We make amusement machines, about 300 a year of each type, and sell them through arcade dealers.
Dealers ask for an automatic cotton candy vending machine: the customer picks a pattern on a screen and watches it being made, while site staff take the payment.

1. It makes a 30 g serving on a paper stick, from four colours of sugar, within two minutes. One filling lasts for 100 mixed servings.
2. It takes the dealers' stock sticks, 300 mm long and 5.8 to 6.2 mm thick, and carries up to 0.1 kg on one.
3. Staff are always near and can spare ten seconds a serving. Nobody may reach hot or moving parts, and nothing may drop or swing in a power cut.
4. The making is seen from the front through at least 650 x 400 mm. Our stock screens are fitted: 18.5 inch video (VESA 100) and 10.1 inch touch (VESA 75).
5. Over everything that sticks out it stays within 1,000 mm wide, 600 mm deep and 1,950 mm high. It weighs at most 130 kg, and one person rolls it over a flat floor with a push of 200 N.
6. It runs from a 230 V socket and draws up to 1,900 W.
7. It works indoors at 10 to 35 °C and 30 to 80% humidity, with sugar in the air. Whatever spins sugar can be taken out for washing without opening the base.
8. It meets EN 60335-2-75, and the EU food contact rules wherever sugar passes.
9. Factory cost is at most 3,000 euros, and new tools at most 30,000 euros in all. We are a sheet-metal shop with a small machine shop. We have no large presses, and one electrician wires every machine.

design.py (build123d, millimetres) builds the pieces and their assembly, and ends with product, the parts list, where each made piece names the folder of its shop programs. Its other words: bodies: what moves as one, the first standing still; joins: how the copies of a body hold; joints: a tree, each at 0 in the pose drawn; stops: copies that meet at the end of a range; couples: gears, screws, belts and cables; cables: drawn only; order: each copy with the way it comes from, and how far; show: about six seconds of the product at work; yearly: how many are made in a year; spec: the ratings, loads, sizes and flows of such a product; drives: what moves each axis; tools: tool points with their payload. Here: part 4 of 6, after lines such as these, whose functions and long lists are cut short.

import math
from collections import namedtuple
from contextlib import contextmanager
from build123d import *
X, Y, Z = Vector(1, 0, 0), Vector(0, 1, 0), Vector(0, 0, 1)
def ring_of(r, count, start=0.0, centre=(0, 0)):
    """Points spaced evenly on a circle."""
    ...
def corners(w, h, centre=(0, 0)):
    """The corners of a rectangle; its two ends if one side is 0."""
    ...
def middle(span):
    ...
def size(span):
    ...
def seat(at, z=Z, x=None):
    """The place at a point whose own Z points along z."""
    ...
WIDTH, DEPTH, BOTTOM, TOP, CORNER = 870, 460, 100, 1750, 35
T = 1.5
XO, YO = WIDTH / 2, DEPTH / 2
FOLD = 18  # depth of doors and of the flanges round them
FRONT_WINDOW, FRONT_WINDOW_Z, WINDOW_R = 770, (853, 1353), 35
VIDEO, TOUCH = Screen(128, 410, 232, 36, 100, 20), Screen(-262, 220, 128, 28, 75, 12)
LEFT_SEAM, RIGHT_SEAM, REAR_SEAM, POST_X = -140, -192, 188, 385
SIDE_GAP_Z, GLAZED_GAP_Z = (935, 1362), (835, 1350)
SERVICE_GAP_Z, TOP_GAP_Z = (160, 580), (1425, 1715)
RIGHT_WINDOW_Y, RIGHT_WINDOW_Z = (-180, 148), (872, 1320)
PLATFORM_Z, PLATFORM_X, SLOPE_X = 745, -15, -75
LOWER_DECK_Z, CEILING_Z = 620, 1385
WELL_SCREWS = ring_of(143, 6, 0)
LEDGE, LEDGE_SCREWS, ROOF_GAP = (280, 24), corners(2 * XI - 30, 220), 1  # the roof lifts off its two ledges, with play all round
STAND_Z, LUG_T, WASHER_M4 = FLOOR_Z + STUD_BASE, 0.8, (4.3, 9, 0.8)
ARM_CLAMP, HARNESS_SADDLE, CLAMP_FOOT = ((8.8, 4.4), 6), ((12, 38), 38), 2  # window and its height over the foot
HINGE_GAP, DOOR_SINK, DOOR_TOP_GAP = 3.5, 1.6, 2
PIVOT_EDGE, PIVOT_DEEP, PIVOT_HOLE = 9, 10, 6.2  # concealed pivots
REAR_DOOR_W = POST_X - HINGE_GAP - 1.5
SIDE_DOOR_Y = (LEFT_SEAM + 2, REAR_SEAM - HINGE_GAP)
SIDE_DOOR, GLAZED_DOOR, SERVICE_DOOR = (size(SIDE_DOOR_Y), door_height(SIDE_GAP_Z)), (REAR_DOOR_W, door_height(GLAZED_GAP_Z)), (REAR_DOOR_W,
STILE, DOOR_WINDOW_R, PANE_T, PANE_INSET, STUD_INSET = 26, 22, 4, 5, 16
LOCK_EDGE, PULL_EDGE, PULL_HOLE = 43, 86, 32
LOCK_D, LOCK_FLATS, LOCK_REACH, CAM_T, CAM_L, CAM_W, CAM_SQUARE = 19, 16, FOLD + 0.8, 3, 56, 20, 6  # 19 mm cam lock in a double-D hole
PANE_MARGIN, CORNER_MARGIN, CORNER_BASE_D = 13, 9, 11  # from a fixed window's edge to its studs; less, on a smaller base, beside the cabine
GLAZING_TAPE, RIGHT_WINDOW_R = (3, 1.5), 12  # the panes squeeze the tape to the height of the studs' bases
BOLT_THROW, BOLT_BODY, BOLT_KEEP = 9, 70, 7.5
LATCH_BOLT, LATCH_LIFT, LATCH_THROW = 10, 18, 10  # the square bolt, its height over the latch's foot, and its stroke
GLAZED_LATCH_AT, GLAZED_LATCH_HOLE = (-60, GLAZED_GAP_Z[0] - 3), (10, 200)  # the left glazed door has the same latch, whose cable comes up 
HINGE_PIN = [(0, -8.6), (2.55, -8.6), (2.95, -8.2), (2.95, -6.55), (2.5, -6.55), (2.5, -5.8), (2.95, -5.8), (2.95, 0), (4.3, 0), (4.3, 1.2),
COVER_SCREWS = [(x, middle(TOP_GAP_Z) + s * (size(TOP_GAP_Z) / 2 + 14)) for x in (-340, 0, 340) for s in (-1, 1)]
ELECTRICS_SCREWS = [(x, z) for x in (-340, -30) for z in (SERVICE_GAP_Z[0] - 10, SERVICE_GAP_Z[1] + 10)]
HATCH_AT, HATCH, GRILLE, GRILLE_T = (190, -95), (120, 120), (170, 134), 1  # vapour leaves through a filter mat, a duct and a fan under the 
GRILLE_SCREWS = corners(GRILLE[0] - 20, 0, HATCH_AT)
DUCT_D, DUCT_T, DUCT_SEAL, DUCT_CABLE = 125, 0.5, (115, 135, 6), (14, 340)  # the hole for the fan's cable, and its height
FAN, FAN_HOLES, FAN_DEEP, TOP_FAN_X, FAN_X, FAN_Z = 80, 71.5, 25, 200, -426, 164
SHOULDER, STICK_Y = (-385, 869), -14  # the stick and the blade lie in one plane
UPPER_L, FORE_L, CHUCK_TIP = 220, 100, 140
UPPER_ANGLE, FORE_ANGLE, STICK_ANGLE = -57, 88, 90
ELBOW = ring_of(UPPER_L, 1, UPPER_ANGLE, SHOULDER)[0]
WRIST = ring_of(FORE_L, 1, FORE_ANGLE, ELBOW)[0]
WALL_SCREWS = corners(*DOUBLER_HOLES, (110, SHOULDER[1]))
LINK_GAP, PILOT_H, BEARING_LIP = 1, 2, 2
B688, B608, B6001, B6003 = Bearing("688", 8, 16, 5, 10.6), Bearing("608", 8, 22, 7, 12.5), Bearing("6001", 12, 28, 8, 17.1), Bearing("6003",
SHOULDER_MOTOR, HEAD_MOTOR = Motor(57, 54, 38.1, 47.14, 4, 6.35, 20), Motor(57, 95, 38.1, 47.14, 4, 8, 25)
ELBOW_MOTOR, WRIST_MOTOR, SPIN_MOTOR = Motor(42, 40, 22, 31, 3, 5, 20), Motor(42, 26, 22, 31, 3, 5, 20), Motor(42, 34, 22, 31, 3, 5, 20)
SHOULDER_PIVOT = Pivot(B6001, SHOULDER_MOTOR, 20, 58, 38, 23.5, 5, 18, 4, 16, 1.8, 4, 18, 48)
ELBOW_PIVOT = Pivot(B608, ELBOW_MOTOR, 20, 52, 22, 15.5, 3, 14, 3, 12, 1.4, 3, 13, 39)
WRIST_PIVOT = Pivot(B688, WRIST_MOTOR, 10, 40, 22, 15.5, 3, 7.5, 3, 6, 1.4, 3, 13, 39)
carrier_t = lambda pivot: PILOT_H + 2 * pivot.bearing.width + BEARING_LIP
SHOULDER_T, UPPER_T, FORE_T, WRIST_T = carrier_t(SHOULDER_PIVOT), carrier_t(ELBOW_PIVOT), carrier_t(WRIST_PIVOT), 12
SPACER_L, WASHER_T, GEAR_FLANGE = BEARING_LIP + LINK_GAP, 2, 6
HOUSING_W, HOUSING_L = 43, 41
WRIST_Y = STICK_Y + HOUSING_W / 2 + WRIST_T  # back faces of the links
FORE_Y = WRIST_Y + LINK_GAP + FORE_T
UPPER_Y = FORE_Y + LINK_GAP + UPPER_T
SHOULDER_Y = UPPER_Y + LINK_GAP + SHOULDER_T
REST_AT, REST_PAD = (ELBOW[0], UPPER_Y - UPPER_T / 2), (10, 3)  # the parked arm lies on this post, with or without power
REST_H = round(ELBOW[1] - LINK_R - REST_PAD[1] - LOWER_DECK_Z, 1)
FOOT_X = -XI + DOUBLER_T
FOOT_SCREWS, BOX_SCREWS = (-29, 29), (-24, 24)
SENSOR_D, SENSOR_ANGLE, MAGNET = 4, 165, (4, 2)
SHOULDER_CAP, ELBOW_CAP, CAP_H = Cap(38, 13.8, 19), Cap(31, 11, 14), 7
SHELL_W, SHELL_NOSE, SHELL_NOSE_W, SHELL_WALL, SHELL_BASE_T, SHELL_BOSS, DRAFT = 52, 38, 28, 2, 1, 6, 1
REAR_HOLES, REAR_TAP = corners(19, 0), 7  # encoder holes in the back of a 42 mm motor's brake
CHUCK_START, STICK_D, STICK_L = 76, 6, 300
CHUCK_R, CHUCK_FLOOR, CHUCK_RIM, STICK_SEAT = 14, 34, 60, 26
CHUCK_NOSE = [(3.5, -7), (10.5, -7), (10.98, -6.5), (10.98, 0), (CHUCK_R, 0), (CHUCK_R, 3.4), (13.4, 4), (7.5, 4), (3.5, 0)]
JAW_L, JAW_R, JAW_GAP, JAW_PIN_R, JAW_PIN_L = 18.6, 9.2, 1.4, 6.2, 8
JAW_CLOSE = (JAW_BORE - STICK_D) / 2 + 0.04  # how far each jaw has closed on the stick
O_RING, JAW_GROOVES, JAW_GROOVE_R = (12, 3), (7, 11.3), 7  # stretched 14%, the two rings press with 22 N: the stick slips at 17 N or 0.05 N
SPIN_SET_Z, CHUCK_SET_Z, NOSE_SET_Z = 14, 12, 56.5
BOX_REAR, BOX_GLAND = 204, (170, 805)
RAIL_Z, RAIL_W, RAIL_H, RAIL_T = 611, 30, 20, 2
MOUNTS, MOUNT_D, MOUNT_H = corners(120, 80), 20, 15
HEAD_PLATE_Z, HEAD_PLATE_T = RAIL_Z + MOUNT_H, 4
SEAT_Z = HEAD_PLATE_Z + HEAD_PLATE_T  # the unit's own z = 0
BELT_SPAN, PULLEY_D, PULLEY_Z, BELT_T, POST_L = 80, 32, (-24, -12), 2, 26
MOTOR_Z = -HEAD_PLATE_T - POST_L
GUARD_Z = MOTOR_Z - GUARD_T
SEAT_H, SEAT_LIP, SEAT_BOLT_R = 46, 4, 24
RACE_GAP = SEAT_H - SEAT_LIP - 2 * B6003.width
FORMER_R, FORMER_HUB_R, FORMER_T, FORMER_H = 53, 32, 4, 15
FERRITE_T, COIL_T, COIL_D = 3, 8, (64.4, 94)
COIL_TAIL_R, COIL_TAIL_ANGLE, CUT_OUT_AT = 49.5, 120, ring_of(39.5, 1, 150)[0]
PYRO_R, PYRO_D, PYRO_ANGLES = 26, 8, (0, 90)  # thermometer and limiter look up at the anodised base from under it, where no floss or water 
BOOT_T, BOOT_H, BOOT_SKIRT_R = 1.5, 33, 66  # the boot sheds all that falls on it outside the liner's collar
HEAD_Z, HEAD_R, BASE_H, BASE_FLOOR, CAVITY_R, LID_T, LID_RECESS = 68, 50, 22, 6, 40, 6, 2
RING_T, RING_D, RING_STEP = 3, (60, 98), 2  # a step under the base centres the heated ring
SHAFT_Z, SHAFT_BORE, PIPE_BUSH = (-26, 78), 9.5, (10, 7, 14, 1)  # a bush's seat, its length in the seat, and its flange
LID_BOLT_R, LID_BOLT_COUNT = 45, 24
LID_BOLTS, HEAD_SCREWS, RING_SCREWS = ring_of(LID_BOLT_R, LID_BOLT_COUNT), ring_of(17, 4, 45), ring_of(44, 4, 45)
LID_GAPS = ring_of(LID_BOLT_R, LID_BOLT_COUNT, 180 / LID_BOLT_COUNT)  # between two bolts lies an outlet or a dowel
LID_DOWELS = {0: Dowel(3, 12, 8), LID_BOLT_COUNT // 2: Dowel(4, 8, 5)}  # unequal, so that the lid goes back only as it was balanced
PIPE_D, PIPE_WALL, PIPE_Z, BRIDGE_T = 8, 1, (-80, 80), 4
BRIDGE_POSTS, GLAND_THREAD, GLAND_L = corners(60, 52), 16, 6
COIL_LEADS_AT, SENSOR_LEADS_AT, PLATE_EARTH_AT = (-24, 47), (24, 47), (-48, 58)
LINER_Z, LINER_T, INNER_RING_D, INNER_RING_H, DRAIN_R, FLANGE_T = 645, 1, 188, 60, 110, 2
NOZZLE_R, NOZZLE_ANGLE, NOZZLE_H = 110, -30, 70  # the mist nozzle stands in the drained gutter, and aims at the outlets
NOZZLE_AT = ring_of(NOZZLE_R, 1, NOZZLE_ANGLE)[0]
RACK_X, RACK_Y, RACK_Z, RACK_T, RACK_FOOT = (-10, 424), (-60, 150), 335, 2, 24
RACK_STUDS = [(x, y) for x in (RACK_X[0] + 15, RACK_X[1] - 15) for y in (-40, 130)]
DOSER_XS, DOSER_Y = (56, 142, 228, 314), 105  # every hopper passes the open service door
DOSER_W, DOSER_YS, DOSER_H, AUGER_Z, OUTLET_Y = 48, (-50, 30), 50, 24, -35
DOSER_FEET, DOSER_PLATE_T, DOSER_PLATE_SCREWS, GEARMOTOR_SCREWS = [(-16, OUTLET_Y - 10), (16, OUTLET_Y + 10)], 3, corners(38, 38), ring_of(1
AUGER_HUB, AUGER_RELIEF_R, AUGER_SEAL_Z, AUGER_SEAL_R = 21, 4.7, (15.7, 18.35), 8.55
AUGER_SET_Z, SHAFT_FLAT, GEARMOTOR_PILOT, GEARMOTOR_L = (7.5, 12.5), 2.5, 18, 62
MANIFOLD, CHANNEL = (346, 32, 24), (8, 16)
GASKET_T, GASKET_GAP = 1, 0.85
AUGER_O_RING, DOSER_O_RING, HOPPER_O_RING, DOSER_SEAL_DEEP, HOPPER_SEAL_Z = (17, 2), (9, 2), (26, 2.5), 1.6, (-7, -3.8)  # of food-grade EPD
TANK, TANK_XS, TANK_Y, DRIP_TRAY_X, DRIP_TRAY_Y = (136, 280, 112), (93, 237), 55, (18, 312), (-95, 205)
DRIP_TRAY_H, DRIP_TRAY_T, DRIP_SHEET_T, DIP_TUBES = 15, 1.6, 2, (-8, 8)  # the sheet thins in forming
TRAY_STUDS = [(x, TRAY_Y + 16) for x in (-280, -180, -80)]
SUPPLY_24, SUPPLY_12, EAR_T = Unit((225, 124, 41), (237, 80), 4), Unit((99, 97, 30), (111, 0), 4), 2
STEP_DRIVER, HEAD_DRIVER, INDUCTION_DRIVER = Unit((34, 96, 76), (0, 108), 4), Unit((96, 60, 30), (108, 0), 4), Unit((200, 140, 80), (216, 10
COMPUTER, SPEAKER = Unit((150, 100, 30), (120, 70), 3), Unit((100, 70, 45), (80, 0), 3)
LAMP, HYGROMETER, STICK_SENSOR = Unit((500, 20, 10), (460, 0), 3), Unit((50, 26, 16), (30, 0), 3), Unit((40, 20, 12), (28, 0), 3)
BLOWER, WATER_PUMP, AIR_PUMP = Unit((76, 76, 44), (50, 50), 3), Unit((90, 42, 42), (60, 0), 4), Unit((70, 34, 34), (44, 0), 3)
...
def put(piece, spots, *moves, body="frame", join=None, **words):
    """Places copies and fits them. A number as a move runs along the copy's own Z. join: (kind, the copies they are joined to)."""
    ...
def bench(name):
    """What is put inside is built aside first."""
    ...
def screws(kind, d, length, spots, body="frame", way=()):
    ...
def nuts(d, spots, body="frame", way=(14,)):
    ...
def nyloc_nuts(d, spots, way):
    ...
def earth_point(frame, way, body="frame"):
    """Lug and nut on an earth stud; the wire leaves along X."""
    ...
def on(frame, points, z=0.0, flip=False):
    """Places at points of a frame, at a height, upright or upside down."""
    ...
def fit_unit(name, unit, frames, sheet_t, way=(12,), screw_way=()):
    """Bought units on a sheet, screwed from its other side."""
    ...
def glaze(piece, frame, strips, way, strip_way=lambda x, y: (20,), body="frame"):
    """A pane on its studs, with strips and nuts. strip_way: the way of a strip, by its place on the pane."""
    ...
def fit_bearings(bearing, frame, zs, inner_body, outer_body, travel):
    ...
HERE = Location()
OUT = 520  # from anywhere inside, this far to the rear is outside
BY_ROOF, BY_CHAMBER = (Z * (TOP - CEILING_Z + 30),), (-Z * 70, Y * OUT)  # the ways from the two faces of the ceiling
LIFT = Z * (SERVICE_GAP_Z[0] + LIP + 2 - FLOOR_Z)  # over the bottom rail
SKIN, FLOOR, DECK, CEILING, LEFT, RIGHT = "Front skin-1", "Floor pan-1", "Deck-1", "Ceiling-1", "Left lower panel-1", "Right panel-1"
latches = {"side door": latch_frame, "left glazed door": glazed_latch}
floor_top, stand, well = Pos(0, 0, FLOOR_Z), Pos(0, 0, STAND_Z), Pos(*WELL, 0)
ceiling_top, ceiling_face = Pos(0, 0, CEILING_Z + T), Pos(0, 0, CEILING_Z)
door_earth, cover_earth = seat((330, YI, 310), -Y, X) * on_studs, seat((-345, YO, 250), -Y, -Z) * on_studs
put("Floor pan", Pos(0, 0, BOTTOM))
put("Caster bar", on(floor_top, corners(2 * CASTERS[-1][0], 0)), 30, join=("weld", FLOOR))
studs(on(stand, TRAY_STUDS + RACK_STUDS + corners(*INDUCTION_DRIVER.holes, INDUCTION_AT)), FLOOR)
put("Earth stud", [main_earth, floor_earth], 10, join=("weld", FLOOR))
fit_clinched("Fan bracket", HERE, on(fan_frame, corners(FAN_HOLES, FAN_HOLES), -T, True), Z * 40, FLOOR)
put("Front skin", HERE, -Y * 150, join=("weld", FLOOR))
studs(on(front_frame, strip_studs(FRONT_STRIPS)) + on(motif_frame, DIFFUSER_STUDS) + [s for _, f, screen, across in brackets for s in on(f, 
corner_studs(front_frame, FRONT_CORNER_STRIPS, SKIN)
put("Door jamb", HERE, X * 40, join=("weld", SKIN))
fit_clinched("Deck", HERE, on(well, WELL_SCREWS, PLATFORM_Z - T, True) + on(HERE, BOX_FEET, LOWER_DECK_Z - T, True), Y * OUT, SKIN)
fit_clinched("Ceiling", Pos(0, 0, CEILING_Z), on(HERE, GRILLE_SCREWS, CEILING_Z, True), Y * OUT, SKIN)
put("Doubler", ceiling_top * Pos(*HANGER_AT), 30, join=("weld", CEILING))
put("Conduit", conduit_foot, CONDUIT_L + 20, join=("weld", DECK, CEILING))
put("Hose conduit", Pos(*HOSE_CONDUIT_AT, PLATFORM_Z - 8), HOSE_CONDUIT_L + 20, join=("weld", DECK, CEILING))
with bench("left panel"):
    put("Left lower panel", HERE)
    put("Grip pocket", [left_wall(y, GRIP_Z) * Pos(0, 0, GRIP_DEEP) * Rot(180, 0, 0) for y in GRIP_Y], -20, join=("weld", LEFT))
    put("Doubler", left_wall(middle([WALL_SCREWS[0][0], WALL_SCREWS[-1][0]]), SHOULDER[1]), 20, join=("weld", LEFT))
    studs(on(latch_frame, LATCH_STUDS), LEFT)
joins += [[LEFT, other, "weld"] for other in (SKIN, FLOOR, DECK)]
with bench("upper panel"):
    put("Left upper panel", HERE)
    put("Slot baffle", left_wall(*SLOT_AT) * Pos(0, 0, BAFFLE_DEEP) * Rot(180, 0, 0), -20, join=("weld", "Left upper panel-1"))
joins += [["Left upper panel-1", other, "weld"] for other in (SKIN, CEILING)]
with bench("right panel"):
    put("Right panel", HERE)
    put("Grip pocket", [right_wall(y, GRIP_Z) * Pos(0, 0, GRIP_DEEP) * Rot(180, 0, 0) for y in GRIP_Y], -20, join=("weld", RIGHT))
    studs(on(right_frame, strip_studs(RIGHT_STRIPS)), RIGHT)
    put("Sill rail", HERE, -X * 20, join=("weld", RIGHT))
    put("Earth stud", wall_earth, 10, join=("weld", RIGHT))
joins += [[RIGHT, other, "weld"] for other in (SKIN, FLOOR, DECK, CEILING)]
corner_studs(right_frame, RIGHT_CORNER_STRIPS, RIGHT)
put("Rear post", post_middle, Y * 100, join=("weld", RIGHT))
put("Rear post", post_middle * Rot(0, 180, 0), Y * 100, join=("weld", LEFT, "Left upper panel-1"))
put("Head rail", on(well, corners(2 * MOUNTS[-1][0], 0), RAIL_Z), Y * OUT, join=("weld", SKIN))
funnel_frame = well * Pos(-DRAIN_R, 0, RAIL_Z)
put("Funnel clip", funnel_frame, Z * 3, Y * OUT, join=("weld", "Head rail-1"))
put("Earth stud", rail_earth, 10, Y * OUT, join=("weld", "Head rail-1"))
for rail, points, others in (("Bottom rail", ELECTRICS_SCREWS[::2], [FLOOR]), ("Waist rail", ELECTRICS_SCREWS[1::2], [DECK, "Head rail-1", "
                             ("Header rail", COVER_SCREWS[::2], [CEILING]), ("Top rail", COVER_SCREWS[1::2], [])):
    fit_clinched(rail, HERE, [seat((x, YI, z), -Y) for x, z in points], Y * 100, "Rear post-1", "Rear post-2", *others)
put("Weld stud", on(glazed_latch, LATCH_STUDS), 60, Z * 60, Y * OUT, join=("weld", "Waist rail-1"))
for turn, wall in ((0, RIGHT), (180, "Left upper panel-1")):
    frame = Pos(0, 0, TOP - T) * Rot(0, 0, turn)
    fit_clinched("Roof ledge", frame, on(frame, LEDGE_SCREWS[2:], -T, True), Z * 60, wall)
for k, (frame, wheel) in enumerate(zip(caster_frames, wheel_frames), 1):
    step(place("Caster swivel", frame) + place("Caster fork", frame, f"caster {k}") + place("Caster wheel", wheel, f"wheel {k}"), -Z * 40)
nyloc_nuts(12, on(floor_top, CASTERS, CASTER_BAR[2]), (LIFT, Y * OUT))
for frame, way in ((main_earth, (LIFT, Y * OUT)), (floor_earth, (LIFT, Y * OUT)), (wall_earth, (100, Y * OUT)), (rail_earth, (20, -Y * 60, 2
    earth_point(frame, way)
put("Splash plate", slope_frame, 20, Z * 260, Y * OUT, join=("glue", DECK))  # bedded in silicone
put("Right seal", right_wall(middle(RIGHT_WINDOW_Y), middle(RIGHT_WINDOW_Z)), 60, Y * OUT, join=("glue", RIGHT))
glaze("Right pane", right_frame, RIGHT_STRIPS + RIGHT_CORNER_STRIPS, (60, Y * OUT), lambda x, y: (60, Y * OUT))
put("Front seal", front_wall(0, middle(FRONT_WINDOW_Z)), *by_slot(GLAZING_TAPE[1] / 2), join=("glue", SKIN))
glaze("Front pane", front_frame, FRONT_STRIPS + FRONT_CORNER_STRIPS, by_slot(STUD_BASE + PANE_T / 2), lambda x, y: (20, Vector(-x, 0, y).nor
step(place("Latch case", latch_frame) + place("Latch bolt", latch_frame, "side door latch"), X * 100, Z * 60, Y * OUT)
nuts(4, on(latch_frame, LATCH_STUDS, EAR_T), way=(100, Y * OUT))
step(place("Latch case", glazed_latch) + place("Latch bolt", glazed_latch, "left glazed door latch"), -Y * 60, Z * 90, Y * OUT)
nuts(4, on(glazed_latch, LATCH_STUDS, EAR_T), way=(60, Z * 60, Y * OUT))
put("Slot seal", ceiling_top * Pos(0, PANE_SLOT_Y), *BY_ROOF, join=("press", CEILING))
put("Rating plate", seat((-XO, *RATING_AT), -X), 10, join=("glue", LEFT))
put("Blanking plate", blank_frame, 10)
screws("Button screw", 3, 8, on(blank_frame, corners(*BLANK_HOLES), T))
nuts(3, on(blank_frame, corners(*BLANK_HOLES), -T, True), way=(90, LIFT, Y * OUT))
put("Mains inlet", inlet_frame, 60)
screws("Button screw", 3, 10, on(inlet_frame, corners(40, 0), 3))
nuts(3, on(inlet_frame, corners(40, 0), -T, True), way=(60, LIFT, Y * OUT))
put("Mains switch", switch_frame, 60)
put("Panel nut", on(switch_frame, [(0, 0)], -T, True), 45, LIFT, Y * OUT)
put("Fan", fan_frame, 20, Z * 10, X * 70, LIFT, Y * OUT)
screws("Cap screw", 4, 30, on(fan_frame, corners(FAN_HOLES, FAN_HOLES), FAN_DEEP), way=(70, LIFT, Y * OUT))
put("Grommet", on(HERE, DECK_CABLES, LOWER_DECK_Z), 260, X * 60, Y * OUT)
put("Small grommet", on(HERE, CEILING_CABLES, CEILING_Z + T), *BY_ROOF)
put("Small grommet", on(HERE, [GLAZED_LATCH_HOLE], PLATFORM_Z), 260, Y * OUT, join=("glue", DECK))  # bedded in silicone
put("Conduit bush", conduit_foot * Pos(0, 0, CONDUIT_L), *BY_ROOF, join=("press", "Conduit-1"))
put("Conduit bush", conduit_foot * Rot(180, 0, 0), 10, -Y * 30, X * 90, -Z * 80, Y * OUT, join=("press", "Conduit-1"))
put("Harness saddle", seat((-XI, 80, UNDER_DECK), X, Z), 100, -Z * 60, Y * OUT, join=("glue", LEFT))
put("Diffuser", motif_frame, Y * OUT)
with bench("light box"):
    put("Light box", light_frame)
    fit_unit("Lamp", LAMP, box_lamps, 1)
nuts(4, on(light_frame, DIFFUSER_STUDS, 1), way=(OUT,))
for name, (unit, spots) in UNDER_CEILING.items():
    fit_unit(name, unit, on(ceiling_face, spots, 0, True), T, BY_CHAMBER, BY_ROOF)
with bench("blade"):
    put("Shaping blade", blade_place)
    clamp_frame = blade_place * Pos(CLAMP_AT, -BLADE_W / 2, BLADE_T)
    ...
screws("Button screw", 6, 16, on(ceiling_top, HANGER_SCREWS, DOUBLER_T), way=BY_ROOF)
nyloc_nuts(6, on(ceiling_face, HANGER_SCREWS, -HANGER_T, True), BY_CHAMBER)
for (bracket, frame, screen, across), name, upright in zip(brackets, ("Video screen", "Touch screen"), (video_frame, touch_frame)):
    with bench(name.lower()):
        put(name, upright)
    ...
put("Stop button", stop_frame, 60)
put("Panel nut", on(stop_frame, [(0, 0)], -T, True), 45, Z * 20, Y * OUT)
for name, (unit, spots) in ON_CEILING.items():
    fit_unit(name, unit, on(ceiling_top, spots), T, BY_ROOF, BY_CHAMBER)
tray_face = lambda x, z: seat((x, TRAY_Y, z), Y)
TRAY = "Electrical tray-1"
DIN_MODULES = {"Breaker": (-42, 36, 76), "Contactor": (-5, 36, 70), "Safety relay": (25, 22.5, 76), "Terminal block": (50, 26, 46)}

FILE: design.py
with bench("electrics"):
    put("Electrical tray", HERE)
    put("Clinch nut M4", [tray_face(*point) * Pos(0, 0, -T) * Rot(180, 0, 0) for point in TRAY_NUTS], 6, join=("press", TRAY))
    for name, board in (("Controller board", CONTROLLER), ("Output board", OUTPUT_BOARD)):
        frame = tray_face(*board.at)
        put("Standoff", on(frame, board_holes(board), -T), -14, join=("press", TRAY))
        put(name, frame * Pos(0, 0, STANDOFF_L - T), 20)
        screws("Button screw", 3, 6, on(frame, board_holes(board), STANDOFF_L - T + BOARD_T))
    put("DIN rail", tray_face(*DIN_AT), 20)
    screws("Button screw", 4, 6, on(tray_face(*DIN_AT), [(x, 0) for x in DIN_SCREWS], 1))
    for name, (x, _, _) in DIN_MODULES.items():
        put(name, tray_face(DIN_AT[0] + x, DIN_AT[1]), X * 140, join=("clamp", "DIN rail-1"))
    for name, (unit, spots) in ON_TRAY.items():
        put(name, [tray_face(*spot) for spot in spots], 12)
        screws("Button screw", unit.screw, 8, [s for spot in spots for s in on(tray_face(*spot), corners(*unit.holes), EAR_T)])
step(["@electrics"], Z * 14, X * 32, LIFT - Z * 14, Y * OUT)
nuts(4, on(stand, TRAY_STUDS, T), way=(14, Y * 90, LIFT, Y * OUT))
put("Induction driver", stand * Pos(*INDUCTION_AT), LIFT, Y * OUT)
nuts(4, on(stand, corners(*INDUCTION_DRIVER.holes, INDUCTION_AT), 2), way=(90, Y * OUT))

# ---------------------------------------------------------------- sugar feed
rack_top = Pos(0, 0, RACK_Z)
doser_frames = [rack_top * Pos(x, DOSER_Y) for x in DOSER_XS]
auger_frames = [f * seat((0, DOSER_FACE + DOSER_PLATE_T, AUGER_Z), -Y) for f in doser_frames]  # Z runs from the motor's face into the block
for k, (frame, axis) in enumerate(zip(doser_frames, auger_frames), 1):
    with bench(f"doser drive {k}"):
        step(place("Doser gearmotor", axis) + place("Doser motor shaft", axis, f"auger {k}"))
        put("Doser plate", axis, 30)
        screws("Button screw", 3, 8, on(axis, GEARMOTOR_SCREWS, DOSER_PLATE_T))
        put("Auger", axis, 30, body=f"auger {k}")
        screws("Set screw", 3, 6, [axis * seat((SHAFT_FLAT + 6, 0, z), X) for z in AUGER_SET_Z], f"auger {k}")
        put("Auger O-ring", axis * Pos(0, 0, middle(AUGER_SEAL_Z)), body=f"auger {k}", in_place="opened")
    with bench(f"doser {k}"):
        put("Doser block", frame)
        put("Doser O-ring", frame * Pos(0, OUTLET_Y, DOSER_SEAL_DEEP / 2), -10)
        step([f"@doser drive {k}"], Y * 90)
        screws("Cap screw", 3, 10, on(axis, DOSER_PLATE_SCREWS, 0, True))
MANIFOLD_Z = RACK_Z - RACK_T - GASKET_GAP - MANIFOLD[2]
manifold_frame = Pos(*MANIFOLD_AT, MANIFOLD_Z)
with bench("feed"):
    put("Feed rack", HERE)
    put("Manifold gasket", manifold_frame * Pos(0, 0, MANIFOLD[2]), -30)
    put("Manifold", manifold_frame, -30)
    for k in range(1, len(DOSER_XS) + 1):
        step([f"@doser {k}"], Z * 30)
    screws("Cap screw", 4, 35, on(HERE, FEED_SCREWS, MANIFOLD_Z, True))
    for name, side in (("Inlet barb", -1), ("Outlet barb", 1)):
        put(name, manifold_frame * seat((side * BARB_X, -MANIFOLD[1] / 2, BARB_Z), -Y), 15)
    for name, (unit, spots) in ON_RACK.items():
        fit_unit(name, unit, on(rack_top, spots), RACK_T)
step(["@feed"], Z * 24, -X * 44, LIFT - Z * 24, Y * OUT)
for side, pair in ((1, RACK_STUDS[:2]), (-1, RACK_STUDS[2:])):
    nuts(4, on(stand, pair, RACK_T), way=(LIFT, X * 50 * side, Y * OUT))

# ---------------------------------------------------------------- spinning head: the rotor is balanced as a set, and its bearings have high-temperature grease
head = well * Pos(0, 0, SEAT_Z)
head_motor, plate_earth = head * Pos(0, -BELT_SPAN, MOTOR_Z), head * Pos(*PLATE_EARTH_AT) * Rot(0, 0, 90)
put("Rubber mount", on(well, MOUNTS, RAIL_Z), 300, Y * OUT)
nyloc_nuts(6, on(well, MOUNTS, RAIL_Z - RAIL_T, True), (120, Y * OUT))
put("Funnel", funnel_frame * Pos(0, 0, T), 40, X * 40, Z * 260, Y * OUT, join=("rests", "Funnel clip-1"))
with bench("head shaft"):
    put("Head shaft", head, body="head")
    for z, flip in zip(SHAFT_Z, (True, False)):
        put("Pipe bush", on(head, [(0, 0)], z, flip), 12, body="head", join=("press", "Head shaft-1"))
with bench("head motor"):
    step(place("Head motor", head_motor) + place("Head motor rotor", head_motor, "head motor"))
    put("Motor pulley", head * Pos(0, -BELT_SPAN), 30, body="head motor")
    screws("Set screw", 4, 5, head * seat((HEAD_MOTOR.shaft / 2 + 5, -BELT_SPAN, MOTOR_SET_Z), X), "head motor")

with bench("head unit"):
    put("Bearing seat", head)
    fit_bearings(B6003, head, [B6003.width + RACE_GAP], "head", "frame", -60)
    put("Outer spacer", head * Pos(0, 0, B6003.width), -40)
    put("Inner spacer", head * Pos(0, 0, B6003.width), -40, body="head")
    fit_bearings(B6003, head, [0], "head", "frame", -30)
    put("Head plate", head, -20)
    put("Plate grommet", on(head, [COIL_LEADS_AT, SENSOR_LEADS_AT]), 10)
    screws("Button screw", 4, 12, on(head, SEAT_SCREWS, -HEAD_PLATE_T, True))
    former = head * Pos(0, 0, SEAT_H)
    put("Coil former", former, 20)
    screws("Cap screw", 4, 20, on(former, SEAT_SCREWS, FORMER_H - counterbore[4][1]))
    put("Ferrite ring", former * Pos(0, 0, FORMER_T), 20, join=("glue", "Coil former-1"))
    put("Induction coil", former * Rot(0, 0, COIL_TAIL_ANGLE) * Pos(0, 0, FORMER_T + FERRITE_T), 20, join=("glue", "Ferrite ring-1"))
    put("Thermal cut-out", former * Pos(*CUT_OUT_AT, -10), Vector(CUT_OUT_AT), join=("glue", "Coil former-1"))
    for name, angle in zip(("Head thermometer", "Head limiter"), PYRO_ANGLES):
        put(name, on(former, ring_of(PYRO_R, 1, angle)), 20, join=("glue", "Coil former-1"))
    put("Earth lug", plate_earth, 10)
    screws("Button screw", 4, 6, plate_earth * Pos(0, 0, LUG_T))
    step(["@head shaft"], Z * 110)
    put("Head pulley", head, -40, body="head")
    screws("Set screw", 4, 5, head * seat((B6003.bore / 2 + 5, 0, HEAD_SET_Z), X), "head")
    put("Post", on(head, HEAD_MOTOR_SCREWS, MOTOR_Z), -30)
    step(["@head motor"], -Z * 40)
    put("Washer M4", on(head, HEAD_MOTOR_SCREWS), 10)
    screws("Cap screw", 4, 40, on(head, HEAD_MOTOR_SCREWS, WASHER_M4[2]))
    put("Belt", head, in_place="wound")  # in the open, with the motor slid toward the head
    put("Post", on(head, BRIDGE_POSTS, MOTOR_Z), -30)
    put("Belt guard", head * Pos(0, 0, GUARD_Z), -110)
    put("Pipe bridge", head * Pos(0, 0, GUARD_Z - BRIDGE_T), -20)
    screws("Cap screw", 4, 35, on(head, BRIDGE_POSTS, GUARD_Z - BRIDGE_T, True))
    put("Pipe gland", on(head, [(0, 0)], GUARD_Z - BRIDGE_T, True), 12)  # its rubber lets the pipe line up in the shaft's two bushes
    put("Sugar pipe", head * Pos(0, 0, PIPE_Z[0]), -size(PIPE_Z), join=("clamp", "Pipe gland-1"))
step(["@head unit"], Z * 380, Y * OUT)
nyloc_nuts(6, on(head, MOUNTS), (260, Y * OUT))
mist_tee = well * Pos(*NOZZLE_AT, LINER_Z - LINER_T) * Rot(180, 0, 0)
with bench("liner"):
    put("Liner floor", well * Pos(0, 0, LINER_Z - LINER_T))
    for name, travel in (("Liner collar", 20), ("Inner ring", 30), ("Liner wall", 80)):
        put(name, well * Pos(0, 0, LINER_Z), travel, join=("weld", "Liner floor-1"))
    put("Liner flange", well * Pos(0, 0, PLATFORM_Z), 20, join=("weld", "Liner wall-1"))
    put("Mist nozzle", well * Pos(*NOZZLE_AT, LINER_Z) * Rot(0, 0, NOZZLE_ANGLE), 120)
    put("Mist tee", mist_tee, 15)
step(["@liner"], Z * 240, Y * OUT)
screws("Button screw", 4, 8, on(well, WELL_SCREWS, PLATFORM_Z + FLANGE_T), way=(140, Y * OUT))
OUT_OF_WELL = (Z * 200, Y * OUT)  # boot, base and lid come off from the chamber, to be washed
put("Coil boot", former * Pos(0, 0, FORMER_H - BOOT_H), *OUT_OF_WELL, join=("press", "Coil former-1"))
head_base, head_lid = head * Pos(0, 0, HEAD_Z), head * Pos(0, 0, HEAD_Z + BASE_H)
with bench("heated ring"):
    put("Heated ring", head_base * Pos(0, 0, RING_STEP - RING_T), body="head")
    put("Air blade", [head_base * Rot(0, 0, a) * Pos(0, 0, RING_STEP - RING_T - 1) for a in range(0, 360, 90)], -20, body="head", join=("weld", "Heated ring-1"))
with bench("head base"):
    put("Head base", head_base, body="head")
    step(["@heated ring"], -Z * 20)
    screws("Button screw", 3, 8, on(head_base, RING_SCREWS, RING_STEP - RING_T, True), "head")
    for k, pin in LID_DOWELS.items():
        put(f"Dowel {pin.d}x{pin.length}", head_lid * Pos(*LID_GAPS[k], -pin.deep), 15, body="head", join=("press", "Head base-1"))
step(["@head base"], *OUT_OF_WELL)
screws("Hex bolt", 4, 12, on(head_base, HEAD_SCREWS, BASE_FLOOR), "head", OUT_OF_WELL)
with bench("head lid"):
    put("Head lid", head_lid, body="head")
    put("Deflector", head_lid * Pos(0, 0, LID_RECESS), -15, body="head")
    screws("Hex bolt", 3, 8, head_lid * Pos(0, 0, LID_T), "head")
step(["@head lid"], *OUT_OF_WELL)
screws("Hex bolt", 3, 12, on(head_lid, LID_BOLTS, LID_T), "head", OUT_OF_WELL)

# ---------------------------------------------------------------- arm
link_frame = lambda at, y, angle: seat((at[0], y, at[1]), -Y) * Rot(0, 0, angle)
base_frame, upper_frame = link_frame(SHOULDER, SHOULDER_Y, 0), link_frame(SHOULDER, UPPER_Y, UPPER_ANGLE)
fore_frame, wrist_frame = link_frame(ELBOW, FORE_Y, FORE_ANGLE), link_frame(WRIST, WRIST_Y, STICK_ANGLE)
elbow_axis, wrist_axis = upper_frame * Pos(UPPER_L, 0), fore_frame * Pos(FORE_L, 0)
spindle = wrist_frame * seat((SPIN_MOTOR.length, 0, WRIST_T + HOUSING_W / 2), X, Y)
chuck = spindle * Pos(0, 0, CHUCK_START - SPIN_MOTOR.length)
stick_way = Plane(spindle).z_dir


def fit_drive(name, pivot, axis, turn, carrier, driven, sensor_angle, plug_turn=0):
    """Bearings and geared stepper with its brake from behind the carrying link; spacer and key from its front."""
    t, bearing, out = carrier_t(pivot), pivot.bearing, axis * Rot(0, 0, turn)
    fit_bearings(bearing, axis, [PILOT_H + bearing.width, PILOT_H], driven, carrier, -30)
    put("Home sensor", on(axis, ring_of(sensor_r(pivot), 1, sensor_angle), t - 20), -25, body=carrier, join=("glue", CARRIERS[name]))
    motor = axis * Pos(0, 0, -pivot.gear_l)
    step(place(f"{name} gearbox", axis, carrier) + place(f"{name} motor", motor * Rot(0, 0, plug_turn), carrier) + place(f"{name} brake", motor * Pos(0, 0, -pivot.motor.length), carrier)
         + place(f"{name} rotor", motor, f"{name.lower()} rotor") + place(f"{name} shaft", out, driven), Y * 60)
    grip = t - counterbore[pivot.bolt][1]
    screws("Cap screw", pivot.bolt, {3: int(grip + 5.5), 5: 25}[pivot.bolt], on(axis, ring_of(pivot.bolt_r, 4, 45), grip), carrier)
    put("Large spacer" if bearing.bore > 8 else "Small spacer", axis * Pos(0, 0, t - BEARING_LIP), 30, body=driven)
    put(f"{name} key", out * key_seat(pivot), Plane(out).x_dir * 20, body=driven)


def fit_shell(name, pivot, axis, body, clamp=False):
    """Two screws hold the shell on the brake's back, and the cable clamp with it."""
    end = axis * Pos(0, 0, -shell_l(pivot)) * Rot(180, 0, 0)
    put(f"{name} shell", axis * Pos(0, 0, -SHELL_BASE_T), -shell_l(pivot) - 10, body=body)
    put("Shell grommet", end * Pos(PLUG_X, 0), 10, body=body)
    if clamp:
        put("Cable clamp", end, 15, body=body)
    screws("Button screw", 3, 12 + CLAMP_FOOT * clamp, on(end, REAR_HOLES, CLAMP_FOOT * clamp), body)


def fit_magnet(pivot, frame, angle, link, body):
    put("Home magnet", on(frame, ring_of(sensor_r(pivot), 1, angle)), -8, body=body, join=("glue", link))


def clamp_hub(pivot, frame, body, cap=None, way=(14,)):
    """The end screw draws hub, spacer and inner rings against the shaft's shoulder."""
    put("Large end washer" if pivot.bearing.bore > 8 else "Small end washer", frame * Pos(0, 0, pivot.hub), *way, body=body)
    screws("Button screw", pivot.end_screw, 10, frame * Pos(0, 0, pivot.hub + WASHER_T), body, way)
    if cap:
        put(cap[0], frame * Pos(0, 0, pivot.hub), *way, body=body)
        screws("Button screw", 3, 10, on(frame, ring_of(cap[1].screw_r, 3, 60), pivot.hub + CAP_SEAT), body, way)


CARRIERS = {"Shoulder": "Shoulder plate-1", "Elbow": "Upper link-1", "Wrist": "Forearm-1"}
with bench("spin motor"):
    step(place("Spin motor", spindle, "wrist") + place("Spin rotor", spindle, "chuck"))
    put("Spindle", spindle, 30, body="chuck")
    screws("Set screw", 3, 4, spindle * seat((6.5, 0, SPIN_SET_Z), X), "chuck")
with bench("jaws"):
    jaw_seat = chuck * Pos(0, 0, CHUCK_FLOOR + 0.1)
    put("Chuck jaw", jaw_seat * Pos(-JAW_CLOSE, 0), body="chuck")
    put("Chuck jaw", jaw_seat * Rot(0, 0, 180) * Pos(-JAW_CLOSE, 0), -Plane(chuck).x_dir * 15, body="chuck")
    # The rings are stretched into their grooves, and hold the two jaws together as a clip would
    put("Jaw O-ring", [jaw_seat * Pos(0, 0, z) for z in JAW_GROOVES], body="chuck", in_place="opened", join=("clamp", "Chuck jaw-1", "Chuck jaw-2"))
with bench("spindle"):
    put("Spindle housing", spindle, body="wrist")
    fit_bearings(B688, spindle, [SPIN_BEARING_Z + B688.width, SPIN_BEARING_Z], "chuck", "wrist", -50)
    joins += [[f"Bearing {B688.name} outer-{k}", "Spindle housing-1", "press"] for k in (1, 2)]
    step(["@spin motor"], -stick_way * 75)
    screws("Cap screw", 3, 20, on(spindle, SPIN_SCREWS, SPIN_SCREW_GRIP), "wrist")
    put("Small spacer", spindle * Pos(0, 0, HOUSING_L - BEARING_LIP), 35, body="chuck")
    put("Chuck", chuck, 30, body="chuck")
    screws("Set screw", 4, 4, chuck * seat((8, 0, CHUCK_SET_Z), X), "chuck")
    put("Jaw pin", on(chuck, corners(2 * JAW_PIN_R, 0), CHUCK_FLOOR - JAW_PIN_L / 2), 35, body="chuck", join=("press", "Chuck-1"))
    step(["@jaws"], stick_way * 30)
    put("Chuck nose", chuck * Pos(0, 0, CHUCK_RIM), 10, body="chuck")
    screws("Set screw", 3, 3, chuck * seat((CHUCK_NOSE[2][0] + 3, 0, NOSE_SET_Z), X), "chuck")
with bench("wrist plate"):
    put("Wrist plate", wrist_frame, body="wrist")
    fit_magnet(WRIST_PIVOT, wrist_frame, WRIST_MAGNET, "Wrist plate-1", "wrist")
with bench("spindle shell"):
    put("Spindle shell", wrist_frame * Pos(0, 0, WRIST_T), body="wrist")
    put("Notch grommet", wrist_frame * Pos(0, 0, WRIST_T) * Rot(0, 0, NOTCH_TURN), -25, body="wrist")
with bench("forearm"):
    put("Forearm", fore_frame, body="forearm")
    fit_magnet(ELBOW_PIVOT, fore_frame, ELBOW_MAGNET, "Forearm-1", "forearm")
    put("Shell base", wrist_axis, -20, body="forearm")
    fit_drive("Wrist", WRIST_PIVOT, wrist_axis, STICK_ANGLE - FORE_ANGLE, "forearm", "wrist", SENSOR_ANGLE)
    fit_shell("Wrist", WRIST_PIVOT, wrist_axis, "forearm")
    step(["@wrist plate"], -Y * 30)
    clamp_hub(WRIST_PIVOT, wrist_frame, "wrist")
    step(["@spindle"], -Y * 30)
    screws("Cap screw", 4, 12, on(wrist_frame, WRIST_SCREWS, 5.5, True), "wrist")
    step(["@spindle shell"], -Y * 70)
    screws("Button screw", 3, 8, on(wrist_frame, WRIST_SCREWS, WRIST_T + BULLET_SEAT), "wrist")
with bench("arm"):
    put("Upper link", upper_frame, body="upper arm")
    fit_magnet(SHOULDER_PIVOT, upper_frame, 0, "Upper link-1", "upper arm")
    put("Shell base", elbow_axis, -20, body="upper arm")
    fit_drive("Elbow", ELBOW_PIVOT, elbow_axis, FORE_ANGLE - UPPER_ANGLE, "upper arm", "forearm", SENSOR_ANGLE)
    fit_shell("Elbow", ELBOW_PIVOT, elbow_axis, "upper arm", clamp=True)
    step(["@forearm"], -Y * 120)
    clamp_hub(ELBOW_PIVOT, fore_frame, "forearm", ("Elbow cap", ELBOW_CAP))
foot_frame = seat((FOOT_X, 0, 0), X)
with bench("shoulder"):
    put("Shoulder plate", base_frame)
    put("Shoulder foot", foot_frame, -20)
    screws("Cap screw", 5, 16, [foot_frame * seat((x, y, counterbore[5][1]), -Z) for x, y, _ in FOOT_HOLES[1].at])
    fit_drive("Shoulder", SHOULDER_PIVOT, base_frame, UPPER_ANGLE, "frame", "upper arm", UPPER_ANGLE, 90)
step(["@shoulder"], X * 150, Z * 150, Y * OUT)
screws("Button screw", 6, 16, [seat((-XO, y, z), -X) for y, z in WALL_SCREWS])
box_frame = seat((BOX_X + T, 0, 0), -X, -Y)
with bench("shoulder box"):
    put("Shoulder box", box_frame)
    put("Small grommet", box_frame * Pos(-BOX_GLAND[0], BOX_GLAND[1], T), -10)
step(["@shoulder box"], X * 150, Z * 300, Y * OUT)
screws("Button screw", 4, 8, [seat((BOX_X + T, SHOULDER_Y - SHOULDER_T / 2, SHOULDER[1] + z), X) for z in BOX_SCREWS], way=(20, Z * 30, Y * OUT))
screws("Button screw", 4, 8, on(HERE, BOX_FEET, LOWER_DECK_Z + T), way=(300, Y * OUT))
step(["@arm"], -Y * 40, X * 100, Z * 260, Y * OUT)
clamp_hub(SHOULDER_PIVOT, upper_frame, "upper arm", ("Shoulder cap", SHOULDER_CAP), (30, Z * 150, -X * 120))
with bench("arm rest"):
    put("Arm rest", Pos(*REST_AT, LOWER_DECK_Z))
    put("Rest pad", Pos(*REST_AT, LOWER_DECK_Z + REST_H) * Rot(180, 0, 0), Z * 10, join=("glue", "Arm rest-1"))
step(["@arm rest"], X * 120, Z * 300, Y * OUT)
screws("Button screw", 6, 16, on(HERE, [REST_AT], LOWER_DECK_Z - T, True), way=(80, Y * OUT))
put("Paper stick", chuck * Pos(0, 0, STICK_SEAT), 100, -X * 300, body="paper stick")

# ---------------------------------------------------------------- tanks, panes and doors
put("Drip tray", floor_top * Pos(middle(DRIP_TRAY_X), middle(DRIP_TRAY_Y)), LIFT, Y * OUT, join=("rests", FLOOR))
for name, x in zip(("Waste tank", "Water tank"), TANK_XS):
    put(name, floor_top * Pos(x, TANK_Y, DRIP_TRAY_T), LIFT, Y * OUT, join=("rests", "Drip tray-1"))
for k, frame in enumerate(doser_frames, 1):
    with bench(f"hopper {k}"):
        put("Sugar hopper", frame * Pos(0, 0, DOSER_H))
        put("Hopper O-ring", frame * Pos(0, 0, DOSER_H + middle(HOPPER_SEAL_Z)), in_place="opened")
    step([f"@hopper {k}"], Z * SOCKET_L, Y * OUT)
    joins.append([f"Sugar hopper-{k}", f"Doser block-{k}", "rests"])
# Each coded switch sits behind its door's stop and overhangs it toward its own +Y, where it faces a magnet on the door across 4 to 8 mm of air.
STOP_Y = YO - FOLD - T
DOOR_SWITCHES = {"side door": (seat((-XO + FOLD + T, LEFT_SEAM + 9, SIDE_GAP_Z[1] - 25), X, -Z), "Door jamb-1", (100, -Z * 100)),
                 "left glazed door": (seat((-45, STOP_Y, GLAZED_GAP_Z[1] - 13), -Y, -X), "Header rail-1", (5, -Z * 40)),
                 "right glazed door": (seat((45, STOP_Y, GLAZED_GAP_Z[1] - 13), -Y, -X), "Header rail-1", (5, -Z * 40)),
                 "service door": (seat((-1, STOP_Y, SERVICE_GAP_Z[1] - 20), -Y, -Z), "Waist rail-1", (5, -Z * 40))}
for frame, holder, way in DOOR_SWITCHES.values():
    put("Door switch", frame, *way, Y * OUT, join=("glue", holder))


def fit_cam(door_body, way):
    put("Lock cam", locks[door_body] * Pos(0, 0, LOCK_REACH), *way, body=f"{door_body} lock")
    put("Washer M4", locks[door_body] * Pos(0, 0, LOCK_REACH + CAM_T), *way, body=f"{door_body} lock")
    screws("Button screw", 4, 8, locks[door_body] * Pos(0, 0, LOCK_REACH + CAM_T + WASHER_M4[2]), f"{door_body} lock", way)


def pivot_ways(body, pivot, inward, up):
    """The ways of a hinge pin and of its clip: by an opening that has no door yet, or by the hatch in the ceiling."""
    if body == "side door":
        return [(*first, inward * 60, up * 60, Y * OUT) for first in ([up * 9.5], [])]
    across = X * math.copysign(1, -pivot.X)
    hatch = Vector(*HATCH_AT) - Vector(pivot.X, pivot.Y) - across * 100 - inward * 28
    out = (hatch, Z * 950) if body == "right glazed door" else (across * 350, Y * OUT)
    return (up * 9.5, inward * 10.5, up * 89, inward * 17.5, across * 100, *out), (inward * 10, across * 100, inward * 8, up * 100, inward * 10, *out)


Door = namedtuple("Door", "piece pane size gap centre inward hinge_side")
rear_middle = POST_X - HINGE_GAP - REAR_DOOR_W / 2
DOORS = {"side door": Door("Side door", "Side pane", SIDE_DOOR, SIDE_GAP_Z, (-XO, middle(SIDE_DOOR_Y)), X, Y),
         "left glazed door": Door("Glazed door", "Locking rear pane", GLAZED_DOOR, GLAZED_GAP_Z, (-rear_middle, YO), -Y, -X),
         "right glazed door": Door("Glazed door", "Plain rear pane", GLAZED_DOOR, GLAZED_GAP_Z, (rear_middle, YO), -Y, X),
         "service door": Door("Service door", None, SERVICE_DOOR, SERVICE_GAP_Z, (rear_middle, YO), -Y, X)}
locks, bolts, pivots = {}, {}, {}
for body, leaf in DOORS.items():
    w, h = leaf.size
    frame = seat((*leaf.centre, leaf.gap[0] + DOOR_SINK + h / 2), leaf.inward, -leaf.hinge_side)
    with bench(body):
        sheet = put(leaf.piece, frame, body=body)[0]
        if body == "left glazed door":
            put("Door strike", seat((GLAZED_LATCH_AT[0], YO, leaf.gap[0] + DOOR_SINK + T), Z, -X), 10, -Y * 40, body=body, join=("weld", sheet))
        if body.startswith("right"):
            bolt = bolts[body] = frame * seat((w / 2 - PIVOT_EDGE, h / 2, PIVOT_DEEP), -Y, X)
            case = place("Bolt case", bolt, body)
            step(case + place("Bolt slide", bolt * Pos(0, 0, BOLT_THROW), f"{body} bolt"), Z * 6, -Y * 30)  # drawn back; shot, it stands 5 deep in the rail
            joins.append([case[0], sheet, "weld"])
        if leaf.pane:
            put("Door stud", on(frame, strip_studs(door_strips(w, h)), T), 10, body=body, join=("weld", sheet))
            glaze(leaf.pane, frame * Pos(0, 0, T), door_strips(w, h), (40,), body=body)
        else:
            put("Earth stud", door_earth, 10, body=body, join=("weld", sheet))
            earth_point(door_earth, (14,), body)
        backing = f"{leaf.pane}-1" if leaf.pane else sheet
        put("Door magnet", DOOR_SWITCHES[body][0] * Pos(0, 10, PANE_T * bool(leaf.pane) - FOLD), 20, body=body, join=("glue", backing))
        if body not in bolts:
            lock = locks[body] = frame * Pos(w / 2 - LOCK_EDGE, 0, T if leaf.pane else 0)
            step(place("Lock body", lock, body) + place("Lock plug", lock, f"{body} lock"), -leaf.inward * 30)
            put("Lock nut", lock * Pos(0, 0, PANE_T if leaf.pane else T), 25, body=body)
        if body in ("left glazed door", "service door"):
            fit_cam(body, (12,))
        if body == "side door":
            put("Finger pull", on(frame, [(w / 2 - PULL_EDGE, 0)], T, True), 15, body=body, join=("glue", "Side pane-1"))
    pivot = pivots[body] = (frame * Pos(PIVOT_EDGE - w / 2, 0, PIVOT_DEEP)).position
    put("Hinge washer", Pos(pivot.X, pivot.Y, leaf.gap[0]), -leaf.inward * 30)
    step([f"@{body}"], -leaf.inward * 60, **({"aside": {f"Latch bolt-{[*latches].index(body) + 1}": -Z * LATCH_THROW}} if body in latches else {}))
    for z, up in ((leaf.gap[0] + DOOR_SINK + T, Z), (leaf.gap[1] + T + HINGE_PIN[5][1], -Z)):  # the lower pin lies on its head, the upper hangs on its clip
        pin, (pin_way, clip_way) = seat((pivot.X, pivot.Y, z), up, -leaf.inward), pivot_ways(body, pivot, leaf.inward, up)
        put("Hinge pin", pin, *pin_way)
        put("E-clip", pin * Pos(0, 0, HINGE_PIN[3][1] + 0.025), *clip_way)
    if body == "side door":
        fit_cam(body, (60, Y * OUT))

with bench("electrics cover"):
    put("Electrics cover", seat((0, YO + T, middle(SERVICE_GAP_Z)), -Y))
    put("Earth stud", cover_earth, 10, join=("weld", "Electrics cover-1"))
    earth_point(cover_earth, (14,))
step(["@electrics cover"], Y * 60)
screws("Button screw", 4, 8, [seat((x, YO + T, z), Y) for x, z in ELECTRICS_SCREWS])
put("Filter mat", ceiling_top * Pos(*HATCH_AT), *BY_ROOF, join=("press", CEILING))  # it is changed from the chamber
hatch = ceiling_top * Pos(*HATCH_AT)
duct_hole = hatch * seat((0, DUCT_D / 2 + DUCT_T, GRILLE_T + DUCT_CABLE[1]), Y)
with bench("duct"):
    put("Grille", hatch)
    put("Exhaust duct", hatch * Pos(0, 0, GRILLE_T) * Rot(0, 0, 180), 20, join=("weld", "Grille-1"))
    put("Small grommet", duct_hole, 10)
step(["@duct"], *BY_ROOF)
screws("Button screw", 4, 8, on(ceiling_top, GRILLE_SCREWS, GRILLE_T), way=BY_ROOF)
cover_frame = seat((0, YO + T, middle(TOP_GAP_Z)), -Y)
top_fan = cover_frame * Pos(TOP_FAN_X, 0, T)


def fit_fan(frame):
    put("Fan", frame, 45)
    screws("Cap screw", 4, 30, on(frame, corners(FAN_HOLES, FAN_HOLES), -T, True))
    nuts(4, on(frame, corners(FAN_HOLES, FAN_HOLES), FAN_DEEP))


with bench("top cover"):
    put("Top cover", cover_frame)
    fit_fan(top_fan)
step(["@top cover"], Y * 80)
screws("Button screw", 4, 8, [seat((x, YO + T, z), Y) for x, z in COVER_SCREWS])

duct_fan = seat((*HATCH_AT, TOP - T), -Z)
with bench("roof"):
    put("Roof", Pos(0, 0, TOP) * Rot(0, 180, 0))
    fit_fan(duct_fan)
    put("Duct seal", duct_fan, 45, join=("glue", "Roof-1"))
step(["@roof"], Z * 60)
screws("Button screw", 4, 8, on(HERE, LEDGE_SCREWS, TOP))


def copies(piece, shape):
    return [spot * shape for spot in places[piece]]


if __name__ == "__main__":
    assembly = Compound(children=[
        *copies("Floor pan", make_floor_pan()),  # Floor pan
        *copies("Caster bar", make_caster_bar()),  # Caster bar
        *copies("Weld stud", make_weld_stud()),  # Weld stud

        *copies("Corner stud", make_weld_stud(CORNER_BASE_D)),  # Corner stud
        *copies("Earth stud", make_weld_stud()),  # Earth stud
        *copies("Fan bracket", make_fan_bracket()),  # Fan bracket
        *copies("Clinch nut M4", make_clinch_nut()),  # Clinch nut M4
        *copies("Front skin", make_front_skin()),  # Front skin
        *copies("Door jamb", make_door_jamb()),  # Door jamb
        *copies("Deck", make_deck()),  # Deck
        *copies("Ceiling", make_ceiling()),  # Ceiling
        *copies("Doubler", make_doubler()),  # Doubler
        *copies("Conduit", make_conduit()),  # Conduit
        *copies("Hose conduit", make_hose_conduit()),  # Hose conduit
        *copies("Left lower panel", make_left_lower_panel()),  # Left lower panel
        *copies("Grip pocket", make_grip_pocket()),  # Grip pocket
        *copies("Left upper panel", make_left_upper_panel()),  # Left upper panel
        *copies("Slot baffle", make_slot_baffle()),  # Slot baffle
        *copies("Right panel", make_right_panel()),  # Right panel
        *copies("Sill rail", make_sill_rail()),  # Sill rail
        *copies("Rear post", make_rear_post()),  # Rear post
        *copies("Head rail", make_head_rail()),  # Head rail
        *copies("Funnel clip", make_funnel_clip()),  # Funnel clip
        *copies("Bottom rail", make_bottom_rail()),  # Bottom rail
        *copies("Waist rail", make_waist_rail()),  # Waist rail
        *copies("Header rail", make_header_rail()),  # Header rail
        *copies("Top rail", make_top_rail()),  # Top rail
        *copies("Roof ledge", make_roof_ledge()),  # Roof ledge
        *copies("Caster swivel", make_caster_swivel()),  # Caster swivel
        *copies("Caster fork", make_caster_fork()),  # Caster fork
        *copies("Caster wheel", make_caster_wheel()),  # Caster wheel
        *copies("Nyloc nut M12", make_nyloc_nut(12)),  # Nyloc nut M12
        *copies("Earth lug", make_earth_lug()),  # Earth lug
        *copies("Nut M4", make_nut(4)),  # Nut M4
        *copies("Splash plate", make_splash_plate()),  # Splash plate
        *copies("Right seal", make_glazing_tape(size(RIGHT_WINDOW_Y), size(RIGHT_WINDOW_Z), RIGHT_WINDOW_R)),  # Right seal
        *copies("Right pane", make_right_pane()),  # Right pane
        *copies("Short strip", make_short_strip()),  # Short strip
        *copies("Long strip", make_long_strip()),  # Long strip
        *copies("Front seal", make_glazing_tape(FRONT_WINDOW, size(FRONT_WINDOW_Z), WINDOW_R)),  # Front seal
        *copies("Front pane", make_front_pane()),  # Front pane
        *copies("Wide strip", make_wide_strip()),  # Wide strip
        *copies("Latch case", make_latch_case()),  # Latch case
        *copies("Latch bolt", make_latch_bolt()),  # Latch bolt
        *copies("Slot seal", make_slot_seal()),  # Slot seal
        *copies("Rating plate", make_rating_plate()),  # Rating plate
        *copies("Blanking plate", make_blanking_plate()),  # Blanking plate
        *copies("Button screw M3x8", make_button_screw(3, 8)),  # Button screw M3x8
        *copies("Nut M3", make_nut(3)),  # Nut M3
        *copies("Mains inlet", make_mains_inlet()),  # Mains inlet
        *copies("Button screw M3x10", make_button_screw(3, 10)),  # Button screw M3x10
        *copies("Stop button", make_stop_button()),  # Stop button
        *copies("Panel nut", make_nut(22)),  # Panel nut
        *copies("Mains switch", make_mains_switch()),  # Mains switch
        *copies("Fan", make_fan()),  # Fan
        *copies("Cap screw M4x30", make_cap_screw(4, 30)),  # Cap screw M4x30
        *copies("Grommet", make_grommet(20)),  # Grommet
        *copies("Small grommet", make_grommet(14)),  # Small grommet
        *copies("Conduit bush", make_conduit_bush()),  # Conduit bush
        *copies("Harness saddle", make_cable_holder(*HARNESS_SADDLE)),  # Harness saddle
        *copies("Diffuser", make_diffuser()),  # Diffuser
        *copies("Light box", make_light_box()),  # Light box
        *copies("Lamp", make_unit(LAMP)),  # Lamp
        *copies("Button screw M3x6", make_button_screw(3, 6)),  # Button screw M3x6
        *copies("Hygrometer", make_unit(HYGROMETER)),  # Hygrometer
        *copies("Stick sensor", make_unit(STICK_SENSOR)),  # Stick sensor
        *copies("Shaping blade", make_shaping_blade()),  # Shaping blade
        *copies("Nozzle clamp", make_nozzle_clamp()),  # Nozzle clamp
        *copies("Cap screw M3x20", make_cap_screw(3, 20)),  # Cap screw M3x20
        *copies("Blade nozzle", make_blade_nozzle()),  # Blade nozzle
        *copies("Hose fitting", make_hose_fitting()),  # Hose fitting
        *copies("Blade hanger", make_blade_hanger()),  # Blade hanger
        *copies("Cap screw M4x16", make_cap_screw(4, 16)),  # Cap screw M4x16
        *copies("Button screw M6x16", make_button_screw(6, 16)),  # Button screw M6x16
        *copies("Nyloc nut M6", make_nyloc_nut(6)),  # Nyloc nut M6
        *copies("Video screen", make_screen(VIDEO)),  # Video screen
        *copies("Video bracket", make_video_bracket()),  # Video bracket
        *copies("Button screw M4x8", make_button_screw(4, 8)),  # Button screw M4x8
        *copies("Touch screen", make_screen(TOUCH)),  # Touch screen
        *copies("Touch bracket", make_touch_bracket()),  # Touch bracket
        *copies("Display computer", make_unit(COMPUTER)),  # Display computer
        *copies("Speaker", make_unit(SPEAKER)),  # Speaker
        *copies("Electrical tray", make_electrical_tray()),  # Electrical tray
        *copies("Standoff", make_ring(3, 4.2, STANDOFF_L)),  # Standoff
        *copies("Controller board", make_controller_board()),  # Controller board
        *copies("Output board", make_output_board()),  # Output board
        *copies("DIN rail", make_din_rail()),  # DIN rail
        *copies("Breaker", make_din_module(*DIN_MODULES["Breaker"][1:])),  # Breaker
        *copies("Contactor", make_din_module(*DIN_MODULES["Contactor"][1:])),  # Contactor
        *copies("Safety relay", make_din_module(*DIN_MODULES["Safety relay"][1:])),  # Safety relay
        *copies("Terminal block", make_din_module(*DIN_MODULES["Terminal block"][1:])),  # Terminal block
        *copies("Button screw M4x6", make_button_screw(4, 6)),  # Button screw M4x6
        *copies("24 V supply", make_tray_unit(SUPPLY_24)),  # 24 V supply
        *copies("12 V supply", make_tray_unit(SUPPLY_12)),  # 12 V supply
        *copies("Head driver", make_tray_unit(HEAD_DRIVER)),  # Head driver
        *copies("Stepper driver", make_tray_unit(STEP_DRIVER)),  # Stepper driver
        *copies("Induction driver", make_induction_driver()),  # Induction driver
        *copies("Doser gearmotor", make_gearmotor()),  # Doser gearmotor
        *copies("Doser motor shaft", make_doser_motor_shaft()),  # Doser motor shaft
        *copies("Doser plate", make_doser_plate()),  # Doser plate
        *copies("Auger", make_auger()),  # Auger
        *copies("Set screw M3x6", make_set_screw(3, 6)),  # Set screw M3x6
        *copies("Auger O-ring", make_o_ring(*AUGER_O_RING)),  # Auger O-ring
        *copies("Doser block", make_doser_block()),  # Doser block
        *copies("Doser O-ring", make_o_ring(*DOSER_O_RING)),  # Doser O-ring
        *copies("Cap screw M3x10", make_cap_screw(3, 10)),  # Cap screw M3x10
        *copies("Feed rack", make_feed_rack()),  # Feed rack
        *copies("Manifold gasket", make_manifold_gasket()),  # Manifold gasket
        *copies("Manifold", make_manifold()),  # Manifold
        *copies("Cap screw M4x35", make_cap_screw(4, 35)),  # Cap screw M4x35
        *copies("Inlet barb", make_hose_barb(10, 7)),  # Inlet barb
        *copies("Outlet barb", make_hose_barb(8, 6.2)),  # Outlet barb
        *copies("Blower", make_blower()),  # Blower
        *copies("Water pump", make_pump(WATER_PUMP)),  # Water pump
        *copies("Air pump", make_pump(AIR_PUMP)),  # Air pump
        *copies("Rubber mount", make_rubber_mount()),  # Rubber mount
        *copies("Funnel", make_funnel()),  # Funnel
        *copies("Head base", make_head_base()),  # Head base
        *copies("Dowel 3x12", make_pin(*LID_DOWELS[0][:2])),  # Dowel 3x12
        *copies("Dowel 4x8", make_pin(*LID_DOWELS[LID_BOLT_COUNT // 2][:2])),  # Dowel 4x8
        *copies("Hex bolt M4x12", make_hex_bolt(4, 12)),  # Hex bolt M4x12
        *copies("Head shaft", make_head_shaft()),  # Head shaft
        *copies("Pipe bush", make_pipe_bush()),  # Pipe bush
        *copies("Cap screw M4x12", make_cap_screw(4, 12)),  # Cap screw M4x12
        *copies("Head lid", make_head_lid()),  # Head lid
        *copies("Deflector", make_deflector()),  # Deflector
        *copies("Hex bolt M3x8", make_hex_bolt(3, 8)),  # Hex bolt M3x8
        *copies("Hex bolt M3x12", make_hex_bolt(3, 12)),  # Hex bolt M3x12
        *copies("Heated ring", make_heated_ring()),  # Heated ring
        *copies("Air blade", make_air_blade()),  # Air blade
        *copies("Pipe bridge", make_pipe_bridge()),  # Pipe bridge
        *copies("Pipe gland", make_pipe_gland()),  # Pipe gland
        *copies("Sugar pipe", make_sugar_pipe()),  # Sugar pipe
        *copies("Head motor", make_stator(HEAD_MOTOR, "back")),  # Head motor
        *copies("Head motor rotor", make_rotor(HEAD_MOTOR, HEAD_MOTOR.shaft_l)),  # Head motor rotor
        *copies("Motor pulley", make_motor_pulley()),  # Motor pulley
        *copies("Set screw M4x5", make_set_screw(4, 5)),  # Set screw M4x5
